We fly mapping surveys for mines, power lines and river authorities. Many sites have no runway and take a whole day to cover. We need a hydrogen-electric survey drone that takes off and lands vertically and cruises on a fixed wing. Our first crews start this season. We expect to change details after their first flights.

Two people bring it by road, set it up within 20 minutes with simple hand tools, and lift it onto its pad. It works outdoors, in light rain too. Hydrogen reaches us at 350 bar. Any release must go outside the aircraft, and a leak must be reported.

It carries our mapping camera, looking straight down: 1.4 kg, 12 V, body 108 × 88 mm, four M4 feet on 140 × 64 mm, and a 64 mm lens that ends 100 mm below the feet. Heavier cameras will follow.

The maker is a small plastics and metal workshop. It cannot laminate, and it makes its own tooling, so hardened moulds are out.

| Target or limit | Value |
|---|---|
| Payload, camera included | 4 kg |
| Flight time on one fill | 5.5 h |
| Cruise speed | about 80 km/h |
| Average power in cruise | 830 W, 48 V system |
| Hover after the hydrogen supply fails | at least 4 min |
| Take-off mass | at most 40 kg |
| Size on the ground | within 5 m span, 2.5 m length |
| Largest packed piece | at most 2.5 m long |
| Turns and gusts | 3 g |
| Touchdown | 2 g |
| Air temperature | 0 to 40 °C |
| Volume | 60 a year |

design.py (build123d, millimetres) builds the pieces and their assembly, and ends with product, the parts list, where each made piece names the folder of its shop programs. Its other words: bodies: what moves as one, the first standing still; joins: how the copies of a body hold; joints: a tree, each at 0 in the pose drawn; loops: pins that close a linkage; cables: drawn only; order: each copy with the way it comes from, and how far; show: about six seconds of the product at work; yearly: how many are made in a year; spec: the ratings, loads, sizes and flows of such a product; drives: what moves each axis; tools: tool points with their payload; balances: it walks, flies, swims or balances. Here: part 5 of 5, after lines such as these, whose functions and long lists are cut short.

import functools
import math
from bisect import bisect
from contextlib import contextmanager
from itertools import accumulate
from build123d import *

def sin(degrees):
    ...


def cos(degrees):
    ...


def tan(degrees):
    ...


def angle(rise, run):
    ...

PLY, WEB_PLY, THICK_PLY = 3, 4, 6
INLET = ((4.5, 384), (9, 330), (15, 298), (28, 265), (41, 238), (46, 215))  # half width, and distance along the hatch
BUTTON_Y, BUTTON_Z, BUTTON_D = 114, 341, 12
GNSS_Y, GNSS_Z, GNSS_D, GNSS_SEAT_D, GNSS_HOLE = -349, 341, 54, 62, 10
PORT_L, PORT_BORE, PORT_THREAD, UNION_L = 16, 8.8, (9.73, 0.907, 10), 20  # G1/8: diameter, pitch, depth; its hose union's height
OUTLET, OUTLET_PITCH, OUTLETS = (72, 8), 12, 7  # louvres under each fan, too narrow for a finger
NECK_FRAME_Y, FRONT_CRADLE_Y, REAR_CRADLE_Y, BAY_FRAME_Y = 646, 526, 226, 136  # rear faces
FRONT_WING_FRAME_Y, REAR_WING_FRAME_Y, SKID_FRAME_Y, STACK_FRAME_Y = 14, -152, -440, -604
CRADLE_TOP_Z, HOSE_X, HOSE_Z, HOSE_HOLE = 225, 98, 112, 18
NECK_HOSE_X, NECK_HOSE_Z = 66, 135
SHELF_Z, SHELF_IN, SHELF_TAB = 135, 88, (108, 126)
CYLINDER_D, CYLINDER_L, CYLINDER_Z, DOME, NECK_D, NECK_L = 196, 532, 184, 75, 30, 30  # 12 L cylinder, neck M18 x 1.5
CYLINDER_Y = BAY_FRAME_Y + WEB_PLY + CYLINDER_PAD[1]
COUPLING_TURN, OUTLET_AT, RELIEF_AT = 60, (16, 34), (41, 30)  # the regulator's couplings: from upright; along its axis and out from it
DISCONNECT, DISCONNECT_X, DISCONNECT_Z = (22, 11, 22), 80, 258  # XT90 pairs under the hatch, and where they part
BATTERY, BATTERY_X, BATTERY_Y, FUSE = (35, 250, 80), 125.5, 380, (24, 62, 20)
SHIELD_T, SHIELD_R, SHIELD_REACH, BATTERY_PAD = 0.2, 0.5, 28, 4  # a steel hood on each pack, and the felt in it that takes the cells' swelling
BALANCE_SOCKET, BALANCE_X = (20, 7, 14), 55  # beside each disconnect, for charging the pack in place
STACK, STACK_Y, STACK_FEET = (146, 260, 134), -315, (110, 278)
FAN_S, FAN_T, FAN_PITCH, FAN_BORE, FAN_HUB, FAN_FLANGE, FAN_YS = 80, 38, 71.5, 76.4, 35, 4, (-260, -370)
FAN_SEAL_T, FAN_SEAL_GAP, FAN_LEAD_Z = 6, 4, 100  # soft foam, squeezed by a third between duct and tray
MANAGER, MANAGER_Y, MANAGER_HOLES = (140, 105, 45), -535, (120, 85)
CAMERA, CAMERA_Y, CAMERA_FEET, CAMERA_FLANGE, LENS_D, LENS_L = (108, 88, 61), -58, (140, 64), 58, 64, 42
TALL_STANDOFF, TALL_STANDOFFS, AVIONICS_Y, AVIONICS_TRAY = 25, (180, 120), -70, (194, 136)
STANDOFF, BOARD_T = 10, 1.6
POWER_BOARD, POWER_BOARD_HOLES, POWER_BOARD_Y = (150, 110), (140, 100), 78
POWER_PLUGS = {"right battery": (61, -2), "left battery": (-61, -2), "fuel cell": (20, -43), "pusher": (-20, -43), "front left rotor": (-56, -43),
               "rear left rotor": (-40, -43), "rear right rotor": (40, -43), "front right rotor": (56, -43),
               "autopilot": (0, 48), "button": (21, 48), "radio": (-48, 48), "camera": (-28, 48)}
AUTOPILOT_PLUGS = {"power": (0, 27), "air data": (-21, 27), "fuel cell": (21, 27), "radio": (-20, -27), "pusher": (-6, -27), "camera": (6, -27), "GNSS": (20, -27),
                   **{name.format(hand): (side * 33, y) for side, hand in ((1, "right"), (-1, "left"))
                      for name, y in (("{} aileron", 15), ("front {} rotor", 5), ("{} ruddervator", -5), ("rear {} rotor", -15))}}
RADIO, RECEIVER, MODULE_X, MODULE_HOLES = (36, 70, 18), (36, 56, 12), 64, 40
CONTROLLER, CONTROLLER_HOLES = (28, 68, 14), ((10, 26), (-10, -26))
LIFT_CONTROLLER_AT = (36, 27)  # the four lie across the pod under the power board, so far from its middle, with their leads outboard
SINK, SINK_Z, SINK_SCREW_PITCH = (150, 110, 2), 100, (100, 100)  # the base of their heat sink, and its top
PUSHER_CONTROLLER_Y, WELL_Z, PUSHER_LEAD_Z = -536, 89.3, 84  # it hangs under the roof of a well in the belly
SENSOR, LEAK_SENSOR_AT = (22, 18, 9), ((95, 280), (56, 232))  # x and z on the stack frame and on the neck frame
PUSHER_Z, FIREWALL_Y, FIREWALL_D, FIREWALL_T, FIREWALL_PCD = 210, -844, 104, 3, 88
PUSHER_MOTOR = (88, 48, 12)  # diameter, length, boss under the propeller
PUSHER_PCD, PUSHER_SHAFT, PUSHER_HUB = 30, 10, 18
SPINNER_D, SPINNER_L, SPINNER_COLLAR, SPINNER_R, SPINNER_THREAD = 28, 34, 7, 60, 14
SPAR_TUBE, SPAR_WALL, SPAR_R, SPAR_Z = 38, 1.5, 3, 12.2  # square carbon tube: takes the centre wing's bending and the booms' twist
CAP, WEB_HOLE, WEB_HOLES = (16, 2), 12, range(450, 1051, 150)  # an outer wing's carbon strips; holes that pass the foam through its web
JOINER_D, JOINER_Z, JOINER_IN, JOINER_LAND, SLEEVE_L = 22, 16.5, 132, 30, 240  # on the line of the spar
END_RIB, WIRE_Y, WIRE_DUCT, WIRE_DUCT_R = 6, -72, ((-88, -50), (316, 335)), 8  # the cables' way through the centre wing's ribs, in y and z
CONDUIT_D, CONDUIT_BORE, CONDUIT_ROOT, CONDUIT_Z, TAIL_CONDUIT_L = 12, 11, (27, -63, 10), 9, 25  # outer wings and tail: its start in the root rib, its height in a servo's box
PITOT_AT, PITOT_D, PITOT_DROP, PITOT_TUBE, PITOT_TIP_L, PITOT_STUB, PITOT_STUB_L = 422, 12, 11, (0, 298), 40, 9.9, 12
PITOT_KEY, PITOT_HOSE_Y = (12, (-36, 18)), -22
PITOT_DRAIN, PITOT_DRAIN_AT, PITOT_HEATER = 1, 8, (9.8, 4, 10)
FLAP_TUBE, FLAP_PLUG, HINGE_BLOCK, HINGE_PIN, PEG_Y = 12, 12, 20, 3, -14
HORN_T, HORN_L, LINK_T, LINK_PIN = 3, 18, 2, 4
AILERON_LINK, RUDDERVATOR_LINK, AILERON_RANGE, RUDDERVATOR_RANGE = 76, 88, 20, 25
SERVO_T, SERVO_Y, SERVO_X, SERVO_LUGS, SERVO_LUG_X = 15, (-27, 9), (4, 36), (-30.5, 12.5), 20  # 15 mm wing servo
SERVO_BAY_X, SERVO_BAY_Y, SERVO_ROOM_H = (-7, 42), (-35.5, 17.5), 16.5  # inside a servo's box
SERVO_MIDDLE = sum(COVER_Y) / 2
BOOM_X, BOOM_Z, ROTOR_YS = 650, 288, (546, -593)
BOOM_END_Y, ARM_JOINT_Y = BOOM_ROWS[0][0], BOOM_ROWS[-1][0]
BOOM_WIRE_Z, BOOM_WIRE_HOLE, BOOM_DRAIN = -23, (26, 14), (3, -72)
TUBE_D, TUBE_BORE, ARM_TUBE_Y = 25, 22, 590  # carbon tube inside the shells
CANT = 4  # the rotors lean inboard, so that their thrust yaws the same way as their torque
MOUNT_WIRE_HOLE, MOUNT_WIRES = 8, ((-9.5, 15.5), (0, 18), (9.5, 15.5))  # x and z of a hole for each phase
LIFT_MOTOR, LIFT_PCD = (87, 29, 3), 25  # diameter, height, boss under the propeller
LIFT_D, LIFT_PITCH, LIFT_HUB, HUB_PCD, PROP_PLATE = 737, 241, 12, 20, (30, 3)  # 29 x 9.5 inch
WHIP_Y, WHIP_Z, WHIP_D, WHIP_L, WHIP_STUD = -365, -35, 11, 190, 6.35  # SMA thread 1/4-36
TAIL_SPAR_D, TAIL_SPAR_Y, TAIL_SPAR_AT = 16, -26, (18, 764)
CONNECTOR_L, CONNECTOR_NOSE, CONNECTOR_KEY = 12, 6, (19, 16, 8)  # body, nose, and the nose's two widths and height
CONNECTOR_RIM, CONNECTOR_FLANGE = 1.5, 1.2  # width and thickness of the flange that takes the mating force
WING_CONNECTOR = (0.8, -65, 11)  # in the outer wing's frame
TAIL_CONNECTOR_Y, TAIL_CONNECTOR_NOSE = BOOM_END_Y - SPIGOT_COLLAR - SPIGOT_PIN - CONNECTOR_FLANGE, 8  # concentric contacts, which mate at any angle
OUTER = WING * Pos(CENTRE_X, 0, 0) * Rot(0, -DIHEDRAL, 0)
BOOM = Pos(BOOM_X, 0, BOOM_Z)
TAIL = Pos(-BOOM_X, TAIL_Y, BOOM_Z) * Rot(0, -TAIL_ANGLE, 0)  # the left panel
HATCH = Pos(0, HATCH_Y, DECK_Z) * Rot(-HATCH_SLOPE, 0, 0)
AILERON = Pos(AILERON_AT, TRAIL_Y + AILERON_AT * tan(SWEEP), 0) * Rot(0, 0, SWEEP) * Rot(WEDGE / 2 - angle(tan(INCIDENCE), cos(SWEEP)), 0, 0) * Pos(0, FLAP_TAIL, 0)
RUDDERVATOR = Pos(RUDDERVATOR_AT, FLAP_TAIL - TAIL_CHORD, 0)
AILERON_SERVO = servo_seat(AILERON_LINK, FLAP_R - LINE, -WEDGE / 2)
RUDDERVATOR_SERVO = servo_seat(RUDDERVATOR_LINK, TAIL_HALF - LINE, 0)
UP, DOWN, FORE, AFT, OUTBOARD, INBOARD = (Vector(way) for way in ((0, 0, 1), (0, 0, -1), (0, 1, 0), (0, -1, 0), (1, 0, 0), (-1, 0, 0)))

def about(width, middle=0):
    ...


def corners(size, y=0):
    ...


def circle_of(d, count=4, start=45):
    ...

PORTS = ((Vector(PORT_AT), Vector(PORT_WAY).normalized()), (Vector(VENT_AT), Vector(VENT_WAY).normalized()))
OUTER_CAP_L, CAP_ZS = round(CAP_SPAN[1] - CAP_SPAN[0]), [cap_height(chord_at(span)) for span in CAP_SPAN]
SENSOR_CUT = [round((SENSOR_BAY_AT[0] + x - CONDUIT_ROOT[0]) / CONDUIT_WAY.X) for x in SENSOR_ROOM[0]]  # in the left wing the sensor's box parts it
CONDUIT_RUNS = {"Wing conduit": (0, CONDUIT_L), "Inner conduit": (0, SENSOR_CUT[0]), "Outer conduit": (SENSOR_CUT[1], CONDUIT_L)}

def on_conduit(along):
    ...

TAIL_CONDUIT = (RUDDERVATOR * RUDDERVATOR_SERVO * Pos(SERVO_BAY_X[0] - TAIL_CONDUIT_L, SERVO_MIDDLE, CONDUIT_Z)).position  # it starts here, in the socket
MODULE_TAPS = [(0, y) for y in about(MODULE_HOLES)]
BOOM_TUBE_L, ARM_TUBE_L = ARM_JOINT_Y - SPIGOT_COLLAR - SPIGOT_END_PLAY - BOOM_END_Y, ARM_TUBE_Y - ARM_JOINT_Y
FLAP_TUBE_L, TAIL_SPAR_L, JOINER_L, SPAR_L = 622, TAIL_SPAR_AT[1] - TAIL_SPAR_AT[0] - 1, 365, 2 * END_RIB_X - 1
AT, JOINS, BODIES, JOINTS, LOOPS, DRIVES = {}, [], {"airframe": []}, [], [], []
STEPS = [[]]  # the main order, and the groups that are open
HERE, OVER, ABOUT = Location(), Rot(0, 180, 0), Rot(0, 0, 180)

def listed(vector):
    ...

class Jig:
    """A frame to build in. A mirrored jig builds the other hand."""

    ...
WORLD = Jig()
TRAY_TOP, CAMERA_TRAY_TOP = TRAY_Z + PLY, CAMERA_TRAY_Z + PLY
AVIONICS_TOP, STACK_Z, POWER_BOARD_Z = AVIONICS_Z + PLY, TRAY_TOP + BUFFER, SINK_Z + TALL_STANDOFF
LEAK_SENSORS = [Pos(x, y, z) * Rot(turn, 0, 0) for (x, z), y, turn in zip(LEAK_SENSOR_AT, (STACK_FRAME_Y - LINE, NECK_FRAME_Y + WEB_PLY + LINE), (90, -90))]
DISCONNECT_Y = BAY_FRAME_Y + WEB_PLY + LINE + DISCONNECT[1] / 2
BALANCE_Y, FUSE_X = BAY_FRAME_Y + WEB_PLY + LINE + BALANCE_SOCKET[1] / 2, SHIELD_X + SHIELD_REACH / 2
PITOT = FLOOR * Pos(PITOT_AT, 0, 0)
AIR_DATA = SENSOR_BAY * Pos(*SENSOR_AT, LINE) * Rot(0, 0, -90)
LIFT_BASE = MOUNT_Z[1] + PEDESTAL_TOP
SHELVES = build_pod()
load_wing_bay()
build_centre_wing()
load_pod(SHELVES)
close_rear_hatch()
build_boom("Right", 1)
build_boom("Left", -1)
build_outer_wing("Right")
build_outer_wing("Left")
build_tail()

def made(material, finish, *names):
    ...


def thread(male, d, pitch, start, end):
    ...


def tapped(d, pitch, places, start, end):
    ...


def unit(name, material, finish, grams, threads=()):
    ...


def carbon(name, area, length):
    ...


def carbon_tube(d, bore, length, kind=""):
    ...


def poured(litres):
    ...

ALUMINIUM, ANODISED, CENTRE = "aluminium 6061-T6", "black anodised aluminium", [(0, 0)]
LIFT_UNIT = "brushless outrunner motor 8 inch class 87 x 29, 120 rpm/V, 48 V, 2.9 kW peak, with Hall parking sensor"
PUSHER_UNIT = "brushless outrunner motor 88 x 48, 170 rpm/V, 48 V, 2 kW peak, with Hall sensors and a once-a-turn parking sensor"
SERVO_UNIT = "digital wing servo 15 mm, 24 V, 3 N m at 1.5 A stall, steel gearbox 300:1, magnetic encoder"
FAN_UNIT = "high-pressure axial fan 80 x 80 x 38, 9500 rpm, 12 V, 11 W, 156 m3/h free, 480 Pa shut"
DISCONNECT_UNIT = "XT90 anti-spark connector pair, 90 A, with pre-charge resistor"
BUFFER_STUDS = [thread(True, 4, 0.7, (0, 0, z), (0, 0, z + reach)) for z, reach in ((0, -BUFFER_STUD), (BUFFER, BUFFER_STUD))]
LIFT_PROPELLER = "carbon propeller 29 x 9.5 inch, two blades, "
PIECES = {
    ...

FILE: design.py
    **made("PA12", "white paint", "Inlet duct", "Antenna seat", "Port bezel", "Front fairing", "Rear fairing", "Right root rib", "Left root rib", "Right winglet", "Left winglet", "Pitot mount",
           "Servo cover A", "Servo cover B", "Servo blister", "Left tail socket", "Right tail socket", "Left apex fitting", "Right apex fitting"),
    **made("PA12", "black paint", "Nose foot", "Right skid", "Left skid", "Belly duct", "Lock block"),
    **made("PA12", "grey paint", "Right skid fairing", "Left skid fairing"),
    **made(ALUMINIUM, "anodised aluminium", "Hatch post", "Rear hatch post", "Nut plate", "Bolt bar", "Dowel bar", "Wing rib", "Wing bearer", "Lock pin", "Pitot tip",
           "Control horn", "Aileron link", "Ruddervator link", "Boom spigot", "Firewall", "Propeller plate", "Motor mount", "Motor pedestal",
           "Inner boom rib", "Outer boom rib", "Boom yoke"),
    **made(ALUMINIUM, ANODISED, "Spinner nut, thread lock", "Purge port"),
    **made(ALUMINIUM, "white paint", "Sensor cover"),
    **made("aluminium 6063-T6", "white paint", "Cooling plate"),
    **made("aluminium 6063-T6", ANODISED, "Heat sink"),
    **made("stainless steel 304", "stainless steel", "Battery shield"),
    **made("foam", "dark grey foam", "Stack seal", "Fan seal"),
    **made("FR4", "green", "Power board", "Autopilot board"),
    "Centre spar": carbon(f"square tube {SPAR_TUBE} x {SPAR_TUBE} x {SPAR_WALL}, roll-wrapped, 0 and 45 degree plies", 4 * SPAR_WALL * (SPAR_TUBE - SPAR_WALL), SPAR_L),
    "Outer spar cap": carbon(f"strip {CAP[0]} x {CAP[1]}", CAP[0] * CAP[1], OUTER_CAP_L),
    "Wing joiner": carbon_tube(JOINER_D - 0.1, JOINER_D - 4, JOINER_L, ", telescoping, centreless ground +0/-0.05, ends chamfered"),
    "Joiner sleeve": carbon_tube(TUBE_D, JOINER_D, SLEEVE_L, ", telescoping, mandrel bore +0.05/0"),
    "Control surface tube": carbon_tube(FLAP_TUBE, FLAP_TUBE - 2, FLAP_TUBE_L),
    "Tail spar": carbon_tube(TAIL_SPAR_D, TAIL_SPAR_D - 2, TAIL_SPAR_L),
    **{name: unit(f"thin-walled polycarbonate tube {CONDUIT_D} x {CONDUIT_BORE}, {end - start} long", "polycarbonate", "grey plastic", 0.022 * (end - start))
       for name, (start, end) in {**CONDUIT_RUNS, "Tail conduit": (0, TAIL_CONDUIT_L)}.items()},
    # The supplier also drills the static holes, the dowels' holes and the one for the tail's lead
    "Pitot tube": carbon_tube(PITOT_D, PITOT_D - 2, PITOT_TUBE[1] - PITOT_TUBE[0]),
    "Arm tube": carbon_tube(TUBE_D, TUBE_BORE, ARM_TUBE_L),
    "Boom tube": carbon_tube(TUBE_D, TUBE_BORE, BOOM_TUBE_L),
    **{name: poured(litres) for name, litres in (("Centre wing foam", 8.7), ("Right wing foam", 6.1), ("Left wing foam", 6), ("Left tail foam", 1.7), ("Right tail foam", 1.7))},
    "Lift motor stator": unit(LIFT_UNIT, "steel and copper", "black paint", 270, tapped(4, 0.7, circle_of(LIFT_PCD), 0, 8)),
    "Lift motor rotor": unit(LIFT_UNIT, "aluminium", "black paint", 170, tapped(3, 0.5, circle_of(HUB_PCD), sum(LIFT_MOTOR[1:]), sum(LIFT_MOTOR[1:]) - 6)),
    "Pusher motor stator": unit(PUSHER_UNIT, "steel and copper", "black paint", 380, tapped(4, 0.7, circle_of(PUSHER_PCD), 0, 8)),
    "Pusher motor rotor": unit(PUSHER_UNIT, "aluminium", "black paint", 240,
                               [thread(True, PUSHER_SHAFT, 1.5, *((0, 0, sum(PUSHER_MOTOR[1:]) + PUSHER_HUB + z) for z in (0, SPINNER_THREAD)))]),
    "Anticlockwise lift propeller": unit(LIFT_PROPELLER + "anticlockwise", "carbon fibre", "black plastic", 105),
    "Clockwise lift propeller": unit(LIFT_PROPELLER + "clockwise", "carbon fibre", "black plastic", 105),
    "Pusher propeller": unit("carbon pusher propeller 22 x 12 inch, two blades", "carbon fibre", "black plastic", 95),
    "Motor controller": unit("brushless motor controller 12S, 80 A, opto-isolated input, potted, with a flat cooling face, active parking and bullet plugs", "aluminium", ANODISED, 85),
    "Servo case": unit(SERVO_UNIT, "aluminium", ANODISED, 42),
    "Servo output": unit(SERVO_UNIT, "aluminium", "aluminium", 4, tapped(3, 0.5, [(0, -HORN_L)], HORN_T / 2, -HORN_T / 2)),
    "Fuel cell stack": unit("air-cooled PEM fuel cell stack 1250 W, 40 to 74 V, with purge valve", "stainless steel", "stainless steel", 2030),
    "Power manager": unit("fuel cell power manager, buck-boost 48 V 30 A, 12 V for fans and valves", "aluminium", "aluminium", 700, tapped(4, 0.7, corners(MANAGER_HOLES), 0, 8)),
    "Hydrogen cylinder": unit("hydrogen cylinder 12 L, 350 bar, carbon on an aluminium liner, filled with 275 g, 4600 Wh through the stack", "carbon fibre", "black plastic", 4125,
                              tapped(18, 1.5, CENTRE, CYLINDER_L, CYLINDER_L - 25)),
    "Pressure regulator": unit("hydrogen regulator 350 to 0.5 bar, with normally closed shut-off valve, pressure sensor, 525 bar burst disc and thermal relief on one 700 bar vent port, and quick couplings",
                               "aluminium", "aluminium", 300, [thread(True, 18, 1.5, (0, 0, 0), (0, 0, -20))]),
    "Fan frame": unit(FAN_UNIT, "pbt, glass-filled", "black plastic", 95),
    "Fan rotor": unit(FAN_UNIT, "pbt, glass-filled, on a steel ring magnet", "dark grey plastic", 65),
    "Battery": unit("lithium polymer battery 12S 44.4 V 6 Ah 25 C, with protection and thermistor", "lithium polymer", "blue plastic", 1600),
    "Battery pad": unit("ceramic fibre felt 4 thick, 250 x 106, for 1200 C", "felt", "white fabric", 14),
    "Balance socket": unit("balance socket for 12 cells and a thermistor, 16 poles in two rows, keyed", "PA6", "white plastic", 3),
    "Battery fuse": unit("bolt-down fuse MIDI 125 A 58 V in a covered holder", "PA6", "black plastic", 35),
    "Battery socket": unit(DISCONNECT_UNIT, "PA6", "yellow plastic", 9),
    "Battery plug": unit(DISCONNECT_UNIT, "PA6", "yellow plastic", 10),
    "Cradle liner": unit("rubber edge channel for 4 mm, 7 x 7, crown 3, 410 long", "rubber EPDM", "black rubber", 16),
    "Neck liner": unit("rubber edge channel for 4 mm, 7 x 7, crown 3, 140 long", "rubber EPDM", "black rubber", 5),
    "Cylinder pad": unit("self-adhesive rubber pad 40 x 2", "rubber EPDM", "black rubber", 3),
    **{hand + " chine tape": {**unit("glass fibre tape 25 wide, 1650 long, laid in epoxy", "glass fabric", "cream plastic", 26), "flexible": True} for hand in ("Right", "Left")},
    "Camera window": unit("optical glass window 72 x 2, coated", "glass", "clear", 20),
    "Hose union, thread sealant": unit("straight compression union G1/8 for 6 mm hose, 100 bar", "stainless steel 316", "stainless steel", 20,
                                       [thread(True, *PORT_THREAD[:2], (0, 0, 0), (0, 0, -7))]),
    # The relief's line is stainless tube 6 x 1.5 (700 bar), so the whole path bears the burst disc's 525 bar even with its mouth blocked
    "Relief union, thread sealant": unit("straight twin-ferrule tube fitting G1/8 for 6 mm tube, 690 bar, for hydrogen", "stainless steel 316", "stainless steel", 22,
                                         [thread(True, *PORT_THREAD[:2], (0, 0, 0), (0, 0, -7))]),
    "Relief cap": unit("push-in blow-off cap for a 9 mm vent, lifts at 1 bar", "silicone", "white rubber", 0.5),
    "Hatch seal": {**unit("self-adhesive sponge tape 6 x 1, closed cell EPDM, 1350 long", "foam", "black rubber", 1.5), "flexible": True},
    "Gutter seal": {**unit("self-adhesive sponge tape 6 x 3, closed cell EPDM, 260 long", "foam", "black rubber", 1), "flexible": True},
    "Leak sensor": unit("hydrogen leak sensor module, 12 V", "ABS", "black plastic", 8),
    "Pitot heater": unit("self-limiting PTC heater sleeve 9.8 x 4 x 10, 5 V 1.5 W, 60 C", "ceramic", "grey plastic", 2),
    "Battery strap": {**unit("hook and loop strap 20 x 330", "webbing", "black fabric", 7), "flexible": True},
    "Cylinder strap": {**unit("hook and loop strap 20 x 750", "webbing", "black fabric", 16), "flexible": True},
    "Mapping camera": unit("full-frame mapping camera 61 MP with 40 mm lens, trigger input and exposure output, 12 V", "aluminium", ANODISED, 1400),
    "Telemetry radio": unit("telemetry radio 902 to 928 MHz, 1 W, 12 V, SMA socket", "aluminium", "aluminium", 70, tapped(3, 0.5, MODULE_TAPS, 0, 6)),
    "GNSS receiver": unit("RTK GNSS receiver with time pulse, 5 V, SMA socket", "aluminium", "aluminium", 45, tapped(3, 0.5, MODULE_TAPS, 0, 6)),
    "GNSS antenna": unit("GNSS patch antenna L1 L2, 54 across", "ASA", "white plastic", 45),
    "Whip antenna": unit("whip antenna 900 MHz, 190 long, SMA bulkhead", "rubber", "black plastic", 22, [thread(True, WHIP_STUD, 0.706, (0, 0, 0), (0, 0, -8))]),
    "Antenna nut": unit("SMA nut 1/4-36, hexagon 8", "brass", "brass", 0.5, tapped(WHIP_STUD, 0.706, CENTRE, 0, 2)),
    "Air data sensor": unit("air data module, pitot-static air speed and barometric height, with compass and heater output, 5 V, CAN", "ABS", "black plastic", 8),
    "Arming button": unit("latching push button switch 12 mm, one changeover contact, IP65, arming and stop", "aluminium", "black paint", 8, [thread(True, BUTTON_D, 0.75, (0, 0, 0), (0, 0, -16))]),
    "Button nut": unit("thin panel nut M12x0.75, hexagon 14, 2 thick, brass", "brass", "brass", 1, tapped(BUTTON_D, 0.75, CENTRE, 0, 2)),
    "Joint socket": unit("blind-mating connector 26 x 14, keyed, flanged, floating contacts, 3 poles 60 A and 7 poles 3 A, socket half", "PA6", "black plastic", 8),
    "Joint plug": unit("blind-mating connector 26 x 14, keyed, flanged, floating contacts, 3 poles 60 A and 7 poles 3 A, plug half", "PA6", "black plastic", 9),
    "Boom end socket": unit("round blind-mating connector, concentric contacts, 3 poles 3 A, socket half", "PA6", "black plastic", 3),
    "Tail plug": unit("round blind-mating connector, concentric contacts, 3 poles 3 A, plug half", "PA6", "black plastic", 5),
    "Grommet": unit("rubber grommet sleeve 8 x 6.5 x 3", "rubber", "black rubber", 0.1),
    "Rubber buffer": unit("waisted rubber buffer 15 x 15 M4, 40 Shore A, 14 N/mm, two studs 10 mm", "rubber", "black rubber", 7, BUFFER_STUDS),
    "Gel buffer": unit("waisted silicone gel buffer 15 x 15 M4, 2 N/mm, two studs 10 mm", "silicone", "blue rubber", 6, BUFFER_STUDS),
    "Board standoff": unit("brass pillar M3 x 10, hexagon 5.5, tapped through", "brass", "brass", 1.8, tapped(3, 0.5, CENTRE, 0, STANDOFF)),
    "Power standoff": unit("brass pillar M3 x 25, hexagon 5.5, tapped through", "brass", "brass", 4.4, tapped(3, 0.5, CENTRE, 0, TALL_STANDOFF)),
    "Tray standoff": unit("brass pillar M4 x 25, hexagon 7, tapped through", "brass", "brass", 6.3, tapped(4, 0.7, CENTRE, 0, TALL_STANDOFF)),

    "Arm thumb screw, thread lock patch": unit("knurled thumb screw M5 x 25, with collar, head 20 x 11.5", "stainless steel 303", "blackened steel", 17.8, [thread(True, 5, 0.8, (0, 0, 0), (0, 0, -25))]),
    "Tail thumb screw, thread lock patch": unit("knurled thumb screw M5 x 12, with collar, head 20 x 11.5", "stainless steel 303", "blackened steel", 15.7, [thread(True, 5, 0.8, (0, 0, 0), (0, 0, -12))]),
    "Link screw, thread lock": unit("slotted shoulder screw DIN 923 M3, shoulder 4 x 2.4", "stainless steel 303", "stainless steel", 0.9, [thread(True, 3, 0.5, (0, 0, 0), (0, 0, -HORN_T))]),
    **{name: {"bought": size} for name, size in {
        "Board screw, thread lock": "ISO7380 M3x6", "Pedestal screw, thread lock": "ISO7380 M3x6", "Module screw, thread lock": "ISO7380 M3x8", "Buffer nut": "ISO10511 M4",
        "Controller screw, thread lock": "ISO7380 M3x20", "Controller nut": "ISO4032 M3", "Cradle insert": "INSERT M3x4",
        "Tray screw, thread lock": "ISO7380 M4x8", "Fan screw, thread lock": "ISO7380 M4x12", "Fan nut": "ISO4032 M4",
        "Apex screw, thread lock patch": "ISO7380 M4x12", "Hatch screw, thread lock patch": "ISO7380 M4x20", "Rear hatch screw, thread lock patch": "ISO7380 M4x40",
        "Wing bolt, thread lock patch": "ISO4762 M6x25", "Wing lock screw, thread lock patch": "ISO10642 M4x20", "Yoke screw, thread lock patch": "ISO4762 M5x40",
        "Propeller screw, thread lock": "ISO4762 M3x20", "Firewall screw, thread lock": "ISO4762 M4x8", "Lift motor screw, thread lock": "ISO4762 M4x10",
        "Hard point screw, thread lock": "ISO4762 M5x20", "Drive pin": "ISO2338 3x12", "Servo screw": "TAPPING 2.2x6.5",
        "Threaded insert": "INSERT M4x6", "Wing dowel": "ISO2338 6x24", "Hinge pin": "ISO2338 3x30", "Horn peg": "ISO2338 3x12", "Propeller washer": "ISO7089 M10",
        "Clocking dowel": "ISO2338 3x12", "Spigot dowel": "ISO2338 3x8", "Lock dowel": "ISO2338 3x16"}.items()},
}

# ---------------------------------------------------------------- cables and hoses

CABLES = []
BEND = 3.3  # radius of a cable's bends, in diameters
POWER, PHASE, HALL, SIGNAL, COAX, BATTERY_LEAD, HOSE = 5, 4, 2, 3, 2.5, 6, 6  # 10 AWG, 12 AWG, the Hall sensors' lead, screened four-core, RG316, 8 AWG, 6 x 4 hose
FED = 4  # screened lead that carries a unit's supply, return and signal
RED, BLACK, GREY = "red silicone", "black silicone", "grey plastic"
XT60_H, XT60_PITCH, XT90_PITCH, JST_H = 15, 7.2, 10.9, 6
LANE_Z, SIGNAL_LANE_Z, DROP_X = 325, 332, (8.5, 19.5)  # along the centre wing; from a boom's middle, between its ribs and beside its tube
PHASE_PITCH, RISER_XS = 4.3, (77.5, 80.5, 84, 90.5)  # from a lift controller's end, its Hall lead, signal, phases and supply rise beside the power board
MANAGER_TOP = TRAY_TOP + MANAGER[2]


def cable(d, finish, *points):
    """Straight runs between the points, with a bend at each."""
    points = [Vector(point) for point in points]
    ways = [(b - a).normalized() for a, b in zip(points, points[1:])]
    through = [(points[0], ways[0])]
    for corner, before, after in zip(points[1:-1], ways, ways[1:]):
        back = max(BEND * d * tan(before.get_angle(after) / 2), 2)
        through += [(corner - before * back, before), (corner + after * back, after)]
    through.append((points[-1], ways[-1]))
    CABLES.append({"d": d, "finish": finish, "through": [["airframe", listed(point), listed(way)] for point, way in through]})


def power_plug(name, height, ahead=0.0):
    x, y = POWER_PLUGS[name]
    return Vector(x, POWER_BOARD_Y + y + ahead, POWER_BOARD_Z + BOARD_T + height)


def rise(point, z):
    """From a plug straight up to the height z."""
    return point, Vector(point.X, point.Y, z)


def autopilot_plug(name, z=235):
    x, y = AUTOPILOT_PLUGS[name]
    return rise(Vector(x, AVIONICS_Y + y, AVIONICS_TOP + STANDOFF + BOARD_T + JST_H), z)


def wire_rotor(name, side, way):
    """A lift controller's supply and signal, and its leads through the wing and along the boom to the front (1) or rear (-1) motor."""
    world, boom = Jig(HERE, side < 0), Jig(BOOM, side < 0)
    row, (hall_x, signal_x, phase_x, supply_x) = POWER_BOARD_Y + way * LIFT_CONTROLLER_AT[1], RISER_XS
    high, low = SINK_Z + CONTROLLER[2] - 3.5, SINK_Z + 3.5
    riser = lambda beside, z, x, top: [world.point(at, row + beside, height) for at, height in ((LIFT_CONTROLLER_AT[0] + CONTROLLER[1] / 2, z), (x, z), (x, top))]
    for k, colour in enumerate((RED, BLACK)):
        top = 161 + 6 * (1 - k) if way > 0 else 178
        cable(POWER, colour, *riser(-5.6 - 5.4 * k, low, supply_x, top), *rise(power_plug(name, XT60_H, (0.5 - k) * XT60_PITCH), top)[::-1])
    top = 235.5 + 2 * way
    cable(SIGNAL, GREY, *riser(11.5, low, signal_x, top), world.point(signal_x, -10, top), *autopilot_plug(name, top)[::-1])
    mount = Jig(BOOM * Pos(0, ROTOR_YS[way < 0], 0) * Rot(0, -CANT, 0), side < 0)
    back = lambda x, distance, z: mount.point(x, -way * distance, z)
    left, middle, right = MOUNT_WIRES
    for k, (d, hand, r, (x, z), end) in enumerate(((PHASE, -1, 21, (-1, middle[1]), (0, 2.4)), (PHASE, -1, 16.5, left, (-2.2, -1.4)),
                                                   (PHASE, 1, 16.5, right, (2.2, -1.4)), (HALL, 1, 20, (2.1, middle[1]), (0, -3.8)))):
        if d == PHASE:  # the six lie side by side in the wing, and drop inboard of the boom's tube
            ahead = way * (2.5 - k)
            y, top, lane = WIRE_Y + ahead * PHASE_PITCH, 251.5 + ahead * PHASE_PITCH, (44, LANE_Z)
            start, drop = riser(3.4 + (ahead - 1.5 * way) * PHASE_PITCH, high, phase_x, top), (-1, -15 - 4.5 * k)
        else:
            y, top, lane = WIRE_Y + way * 3.4, 250, (26, SIGNAL_LANE_Z)
            start, drop = riser(11.5, high, hall_x, top), (1, -22)
        along = lambda station: boom.point(hand * (r - 11), station, BOOM_WIRE_Z + 1)
        lead = [*start, world.point(lane[0], y, top), world.point(lane[0], y, lane[1]), world.point(BOOM_X + drop[0] * DROP_X[0], y, lane[1]),
                boom.point(drop[0] * DROP_X[1], y, drop[1]), along(WIRE_Y + way * 50)]
        if way > 0:  # the arm's connector parts it
            rear, front = about(2 * CONNECTOR_L, ARM_JOINT_Y - CONNECTOR_FLANGE)
            cable(d, BLACK, *lead, along(rear))
            lead = [along(front)]
        turn = angle(abs(x), z)  # each lead winds up round the tube to its hole, the Hall lead to the middle phase's
        wound = [back(hand * reach * sin(at), distance, reach * cos(at)) for at, distance, reach in ((115, 76, r), (70 + turn / 4, 59, r), (25 + turn * 0.7, 43, min(r, 18.5)))]
        cable(d, BLACK, *lead, along(ROTOR_YS[way < 0] - way * 98), *wound, back(x, 29, z), back(x, 15, z), back(end[0], -end[1], z + 9), back(end[0], -end[1], LIFT_BASE + 3))


def wire_wing(hand, side):
    world, boom = Jig(HERE, side < 0), Jig(BOOM, side < 0)
    lane = lambda y: [world.point(14, y, 264), world.point(14, y, SIGNAL_LANE_Z)]
    for end, way in (("front", 1), ("rear", -1)):
        wire_rotor(f"{end} {hand} rotor", side, way)
    wing, tail = Jig(OUTER, side < 0), Jig(TAIL, side > 0)
    to_servo = lambda seat: [seat.point(x, SERVO_MIDDLE - 2.2, CONDUIT_Z) for x in (SERVO_BAY_X[0], SERVO_X[0])]
    in_conduit = lambda along, beside: wing.point(*on_conduit(along) + FORE * beside)

    def across_joint(name, y, *onward):
        x, _, z = WING_CONNECTOR
        cable(FED, GREY, *autopilot_plug(name), *lane(y), world.point(BOOM_X - 8, y, SIGNAL_LANE_Z), wing.point(x - CONNECTOR_L - 8, y, z), wing.point(x - CONNECTOR_L, y, z))
        cable(FED, GREY, wing.point(x + CONNECTOR_L, y, z), *onward)

    across_joint(hand + " aileron", CONDUIT_ROOT[1] - 2.2, in_conduit(0, -2.2), *to_servo(wing * AILERON * AILERON_SERVO))
    cable(FED, GREY, *autopilot_plug(hand + " ruddervator"), *lane(WIRE_Y), world.point(BOOM_X, WIRE_Y, SIGNAL_LANE_Z), boom.point(0, WIRE_Y, 0), boom.point(0, TAIL_CONNECTOR_Y + CONNECTOR_L, 0))
    cable(FED, GREY, boom.point(0, TAIL_CONNECTOR_Y - CONNECTOR_L, 0), tail.point(0, TAIL_CONDUIT.Y - 2.2, TAIL_CONDUIT.Z), to_servo(tail * RUDDERVATOR * RUDDERVATOR_SERVO)[1])
    (rear, front), lid, rim = about(BATTERY[1], BATTERY_Y), SHELF_Z + PLY + BATTERY[2], side * (BATTERY_X + BATTERY[0] / 2 - 3.5)  # the leads leave beside the shield
    socket = world.point(BALANCE_X, BALANCE_Y, DISCONNECT_Z - BALANCE_SOCKET[2])
    cable(FED, GREY, (rim, rear + 24, lid), (rim, rear + 12, lid + 14), world.point(BATTERY_X, REAR_CRADLE_Y - 20, lid + 8), world.point(104, 160, 222), socket + DOWN * 22, socket)
    for k, (z, colour) in enumerate(zip((187, 173), (RED, BLACK)[::side])):
        mouth = power_plug(hand + " battery", 5.5, (k - 0.5) * XT90_PITCH) + Vector(side * 14, 0, 0)
        x, pole = side * (BATTERY_X + (4 if colour is RED else -4)), side * (DISCONNECT_X + (0.5 if colour is RED else -0.5) * XT90_PITCH)
        top, over, fuse = lid + BATTERY_PAD + FUSE[2] / 2, DISCONNECT_Z + DISCONNECT[2] + 23, side * (BATTERY_X + FUSE_X)
        if colour is RED:  # the plus lead passes the fuse on top of its pack
            cable(BATTERY_LEAD, RED, (rim, front - 18, lid), (rim - side * 2, front - 38, top), (fuse, front - 70, top), (fuse, BATTERY_Y + FUSE[1] / 2, top))
        start = ([(fuse, BATTERY_Y - FUSE[1] / 2, top), (fuse, REAR_CRADLE_Y - 24, top)] if colour is RED else
                 [(rim, rear + 8, lid), (rim, rear + 8, top + 12), (x, REAR_CRADLE_Y - 24, top + 12)])
        cable(BATTERY_LEAD, colour, *start, (pole, REAR_CRADLE_Y - 36, over), (pole, DISCONNECT_Y, over), (pole, DISCONNECT_Y, DISCONNECT_Z + DISCONNECT[2]))
        cable(BATTERY_LEAD, colour, (pole, DISCONNECT_Y, DISCONNECT_Z - DISCONNECT[2]), (pole, DISCONNECT_Y, z), (x, mouth.Y, z), (x, mouth.Y, mouth.Z), mouth)
    if side < 0:
        sensor, probe, radio_rear = wing * AIR_DATA, wing * PITOT, AVIONICS_Y - RADIO[1] / 2
        across_joint("air data", CONDUIT_ROOT[1] + 2.2, in_conduit(0, 2.2), in_conduit(SENSOR_CUT[0] + 4, 2.2), sensor.point(0, -SENSOR[1] / 2, 6.5))
        tip_y = PITOT_TUBE[1] - PITOT_STUB_L
        to_tip = lambda x, y: [probe.point(x, PITOT_HOSE_Y + dy, z) for dy, z in ((-30, 9), (-11, 5), (5, -PITOT_DROP))] + [probe.point(x, y, -PITOT_DROP)]
        cable(3, "clear", sensor.point(0, SENSOR[1] / 2 + 5, 5), sensor.point(0, 20, 5), sensor.point(2, 30, 9), *to_tip(0.3, tip_y))
        cable(3, "clear", sensor.point(-6, SENSOR[1] / 2 + 5, 5), sensor.point(-6, 20, 5), sensor.point(-3, 30, 9), *to_tip(-2.6, PITOT_TUBE[0] + 10))
        cable(1.6, BLACK, sensor.point(6, SENSOR[1] / 2, 7), sensor.point(6, 30, 9), *to_tip(2.8, tip_y - PITOT_HEATER[2]))
        cable(COAX, BLACK, *((-MODULE_X, y, z) for y, z in ((radio_rear, 215), (radio_rear - 16, 215), (radio_rear - 16, 250))), world.point(14, -100, 262), world.point(14, -83, 290),
              world.point(14, -83, SIGNAL_LANE_Z), world.point(BOOM_X + DROP_X[0], -83, SIGNAL_LANE_Z), boom.point(DROP_X[1], -83, -16), boom.point(0, -126, -18.5),
              boom.point(0, WHIP_Y, -18.5), boom.point(0, WHIP_Y, WHIP_Z + 8))


def wire_pod():
    stack_rear, (outlet, inlet) = STACK_Y - STACK[1] / 2, about(CONTROLLER[1], PUSHER_CONTROLLER_Y)
    to_controller = lambda flank, x, y: [(flank, y, 160), (flank, y, 100), (flank / 2, y, PUSHER_LEAD_Z), (x, y, PUSHER_LEAD_Z), (x, inlet, PUSHER_LEAD_Z)]
    for k, (side, colour) in enumerate(((1, RED), (-1, BLACK))):
        z = 189 + 6 * k
        terminal = STACK_Z + STACK[2] - 30
        cable(POWER, colour, (side * 25, stack_rear - 9, terminal), (side * 8, stack_rear - 50, terminal), (side * 8, stack_rear - 50, MANAGER_TOP))
        start = power_plug("fuel cell", XT60_H, (k - 0.5) * XT60_PITCH)
        cable(POWER, colour, *rise(start, z), (start.X, -40, z), (96, -175, z), (96, stack_rear, z), (50, MANAGER_Y + 35 - 8 * k, z), (50, MANAGER_Y + 35 - 8 * k, MANAGER_TOP))
        start = power_plug("pusher", XT60_H, (k - 0.5) * XT60_PITCH)
        cable(POWER, (BLACK, RED)[k], *rise(start, z), (start.X, -30, z), (83, -178, z), (83, -400, z), *to_controller(112, 5.5 - 5.5 * k, -463 + 6 * k))
    for d, x, z in ((PHASE, -4.2, 0), (PHASE, 0, 0), (PHASE, 4.2, 0), (HALL, 0, -3.4)):
        cable(d, BLACK, (x, outlet, PUSHER_LEAD_Z + z), (x, STACK_FRAME_Y - 20, PUSHER_LEAD_Z + z), (x, -790, PUSHER_Z - 28 + z), (x, FIREWALL_Y, PUSHER_Z - 28 + z))
    cable(SIGNAL, GREY, *autopilot_plug("pusher"), (-6, -162, 235), (-85, -175, 235), (-85, -400, 235), *to_controller(-112, -5.5, -463))
    cable(SIGNAL, GREY, *autopilot_plug("fuel cell", 236), (3, -62, 236), (12, -162, 240), (85, -175, 240), (85, MANAGER_Y, 240), (60, MANAGER_Y - 35, 185), (60, MANAGER_Y - 35, MANAGER_TOP))
    for y, x in zip(FAN_YS, (30, 20)):
        cable(SIGNAL, BLACK, (x, MANAGER_Y, TRAY_TOP), *((*point, FAN_LEAD_Z) for point in ((x, MANAGER_Y), (x + 35, -450), (x + 35, y), (FAN_S / 2, y))))
    # Hydrogen: the supply hose and the relief's vent line on the left, the leads of the shut-off valve and the leak sensors on the right, and the purge line
    neck_y, inlet_z = CYLINDER_Y + CYLINDER_L, STACK_Z + 70
    regulator_y = neck_y + OUTLET_AT[0]
    coupling = lambda along, reach: [(-r * sin(COUPLING_TURN), neck_y + along, CYLINDER_Z + r * cos(COUPLING_TURN)) for r in (reach, 74)]
    union = lambda at, way: [at - way * back for back in (PORT_L + UNION_L + 26, PORT_L + UNION_L - 6)]
    low_run = lambda side, up=0: [(side * NECK_HOSE_X, NECK_FRAME_Y - 10, NECK_HOSE_Z + up), (side * HOSE_X, FRONT_CRADLE_Y + 40, HOSE_Z + up), (side * HOSE_X, FRONT_WING_FRAME_Y - 30, HOSE_Z + up)]
    cable(HOSE, "blue plastic", *coupling(*OUTLET_AT), (-NECK_HOSE_X, regulator_y, NECK_HOSE_Z), *low_run(-1),
          (-114, -70, 130), (-114, -116, 192), (-30, -116, 193), (-30, STACK_Y + STACK[1] / 2 + 14, inlet_z))
    cable(HOSE, "stainless steel", *coupling(*RELIEF_AT), (-70, neck_y + RELIEF_AT[0] - 10, 178), *union(*PORTS[1]))
    to_manager = lambda up: [*low_run(1, up), (HOSE_X, -440, HOSE_Z + up), (88, MANAGER_Y + 35, 124 + up), (MANAGER[0] / 2, MANAGER_Y + 35, 124 + up)]
    cable(3, BLACK, (0, regulator_y, CYLINDER_Z - 38), (0, regulator_y, NECK_HOSE_Z - 2), (NECK_HOSE_X, regulator_y, NECK_HOSE_Z - 2), *to_manager(-2))
    rear, front = ((sensor * Pos(0, way * SENSOR[1] / 2, 5)).position for sensor, way in zip(LEAK_SENSORS, (-1, 1)))
    cable(FED, GREY, front, front + DOWN * 12, (NECK_HOSE_X, front.Y + 12, NECK_HOSE_Z + 2), *to_manager(2))
    cable(FED, GREY, rear, (rear.X, rear.Y - 4, 225), (45, MANAGER_Y - 25, 225), (45, MANAGER_Y - 25, MANAGER_TOP))
    cable(HOSE, "clear", (25, stack_rear - 20, inlet_z), (25, STACK_FRAME_Y + 20, inlet_z), *union(*PORTS[0]))
    cable(3, BLACK, (15, stack_rear - 10, inlet_z), (-30, stack_rear - 10, inlet_z), (-30, stack_rear - 50, inlet_z), (-30, stack_rear - 50, MANAGER_TOP))
    # Avionics
    cable(POWER, GREY, *rise(power_plug("autopilot", JST_H), 244), *autopilot_plug("power", 244)[::-1])
    cable(3, BLACK, *rise(power_plug("button", JST_H), 270), (0, BUTTON_Y, 300), (0, BUTTON_Y, BUTTON_Z - 16))
    cable(3, BLACK, *rise(power_plug("radio", JST_H), 215), (-MODULE_X - 6, 50, 215), (-MODULE_X - 6, AVIONICS_Y + RADIO[1] / 2, 215))
    cable(3, BLACK, *rise(power_plug("camera", JST_H), 160), (-30, 50, 160), (-30, 26, 137), (-30, CAMERA_Y + CAMERA[1] / 2, 137))
    cable(SIGNAL, GREY, *autopilot_plug("camera"), (6, -142, 235), (6, -142, 172), (6, CAMERA_Y - CAMERA[1] / 2, 172))
    for name, x, size in (("radio", -MODULE_X, RADIO), ("GNSS", MODULE_X, RECEIVER)):
        cable(FED, GREY, *autopilot_plug(name, 238), (x, -93, 238), (x, -93, AVIONICS_TOP + size[2]))
    cable(COAX, BLACK, (0, GNSS_Y, GNSS_Z - 10), (0, GNSS_Y, 280), (MODULE_X, -190, 275), (MODULE_X, -120, 212), (MODULE_X, AVIONICS_Y - RECEIVER[1] / 2, 212))


wire_wing("right", 1)
wire_wing("left", -1)
wire_pod()

ROTORS = [joint["name"] for joint in JOINTS if joint["name"].endswith("rotor")]

product = {
    "name": "Hydrogen-electric VTOL fixed-wing survey drone",
    "yearly": 60,
    "pieces": PIECES,
    "bodies": BODIES,
    "joins": JOINS,
    "joints": JOINTS,  # the pusher turns only in flight: on the ground it is parked level, or its blades would strike
    "loops": LOOPS,
    # A servo is listed at its surface's hinge, which it turns one to one through the link; the power manager runs the fans by itself
    "drives": DRIVES,
    "tools": [{"on": "Camera tray-1", "at": [0, CAMERA_Y, CAMERA_TRAY_TOP], "payload_kg": 4}],
    "balances": True,  # it flies
    # 40 to 74 V, 30 A: stack to power manager (10 AWG pair).
    # 12 V, 3 A: power manager to the fans, the purge valve, the two leak sensors and the regulator's valve and sensor. Without it the valve shuts.
    # 48 V bus: power manager (26 A, XT60) and two 12S batteries side by side, each behind its 125 A fuse and an anti-spark disconnect under the hatch (8 AWG, XT90), to the power board.
    # The packs are charged in place, at the plug of each disconnect and the balance socket beside it; in flight the power manager tops them up.
    # 48 V drives: power board to five motor controllers (60 A peak each, 10 AWG, XT60), each to its motor by three 12 AWG phases and a Hall lead.
    # Hover takes 95 A. The autopilot holds the sum to 200 A, which lifts 1.6 times the take-off weight.
    # The packs hold 533 Wh: four fifths of that are 5.6 minutes of hover without the stack.
    # The lift controllers share a heat sink in the air that the fans draw in at the belly, about 2.2 W/K: five minutes of hover at 30 W each take it to 82 C on a day of 40 C.
    # The pusher's controller sheds its heat by a finned plate in the open air.
    # Stop: the arming button sets and clears a latch on the gates of the six MOSFETs in the drives' return; released, it cuts all five motors. The servos stay live.
    # The gates have their own 12 V converter on the bus, and each of the four others has its own fuse.
    # 12 V, 5 A: power board to radio (1.5 A fuse) and camera (2 A fuse). The camera's exposures are logged against the receiver's time pulse.
    # 24 V, 5 A, one rail a side: through a 2 A fuse each on the autopilot to that side's two servos (0.75 A rated, 1.5 A stalled), with their signal.
    # 5 V, 5 A: autopilot, and from it the GNSS receiver (serial, 0.2 A) and the air data module (CAN) with the pitot's heater (0.36 A). Each of the two has
    # a switch that limits it to 0.85 A, so a shorted lead leaves the autopilot's rail standing. The power manager is on the same CAN bus, and takes no 5 V.
    # Height comes from the probe's static holes; the barometer on the board, which feels the fans, only stands by.
    # The controllers' inputs are opto-isolated, one lead each from the autopilot; coaxial leads reach the GNSS and whip antennas.
    # Leads to the wing, the rear hatch and all covers have a service loop and a plug; they are drawn taut and without their plugs
    "cables": CABLES,
    "order": STEPS[0],
    "show": [
        {"move": {name: 1080 for name in ROTORS}, "seconds": 2, "steady": True},
        {"move": {**{name: 1800 for name in ROTORS}, "pusher": 720, "front fan": 720, "rear fan": 720}, "seconds": 1.2, "steady": True},
        {"move": {"pusher": 1440, "right aileron": AILERON_RANGE, "left aileron": AILERON_RANGE, "left ruddervator": RUDDERVATOR_RANGE, "right ruddervator": RUDDERVATOR_RANGE}, "seconds": 1},
        {"move": {"pusher": 2160, "right aileron": -AILERON_RANGE, "left aileron": -AILERON_RANGE, "left ruddervator": -RUDDERVATOR_RANGE, "right ruddervator": RUDDERVATOR_RANGE}, "seconds": 1},
        {"move": {"pusher": 2880, "right aileron": 0, "left aileron": 0, "left ruddervator": 0, "right ruddervator": 0}, "seconds": 1},
    ],
    # So it takes off at 30.9 kg with its camera, and at 33.5 kg with the whole 4 kg: then hover takes 107 A, 200 A lift 1.48 times the weight, and it flies 5.1 hours
    "spec": {"grams": 28400, "size": [4350, 2176, None], "volts": 48, "watts": 830, "run_hours": 5.5, "celsius": [0, 40], "use": "aircraft, outdoor", "hot": {"Pitot heater-1": 60},
             # The stack's air, from the hatch's inlet to the louvres; the hydrogen stays in bought units and their hoses.
             "flows": [{"of": "air", "bar": 0.002, "in": listed(Jig(HATCH).point(0, INLET[-2][1], 40)), "out": [0, FAN_YS[0] + 2 * OUTLET_PITCH, 71], "bore": OUTLET[1] - 1}]},
}
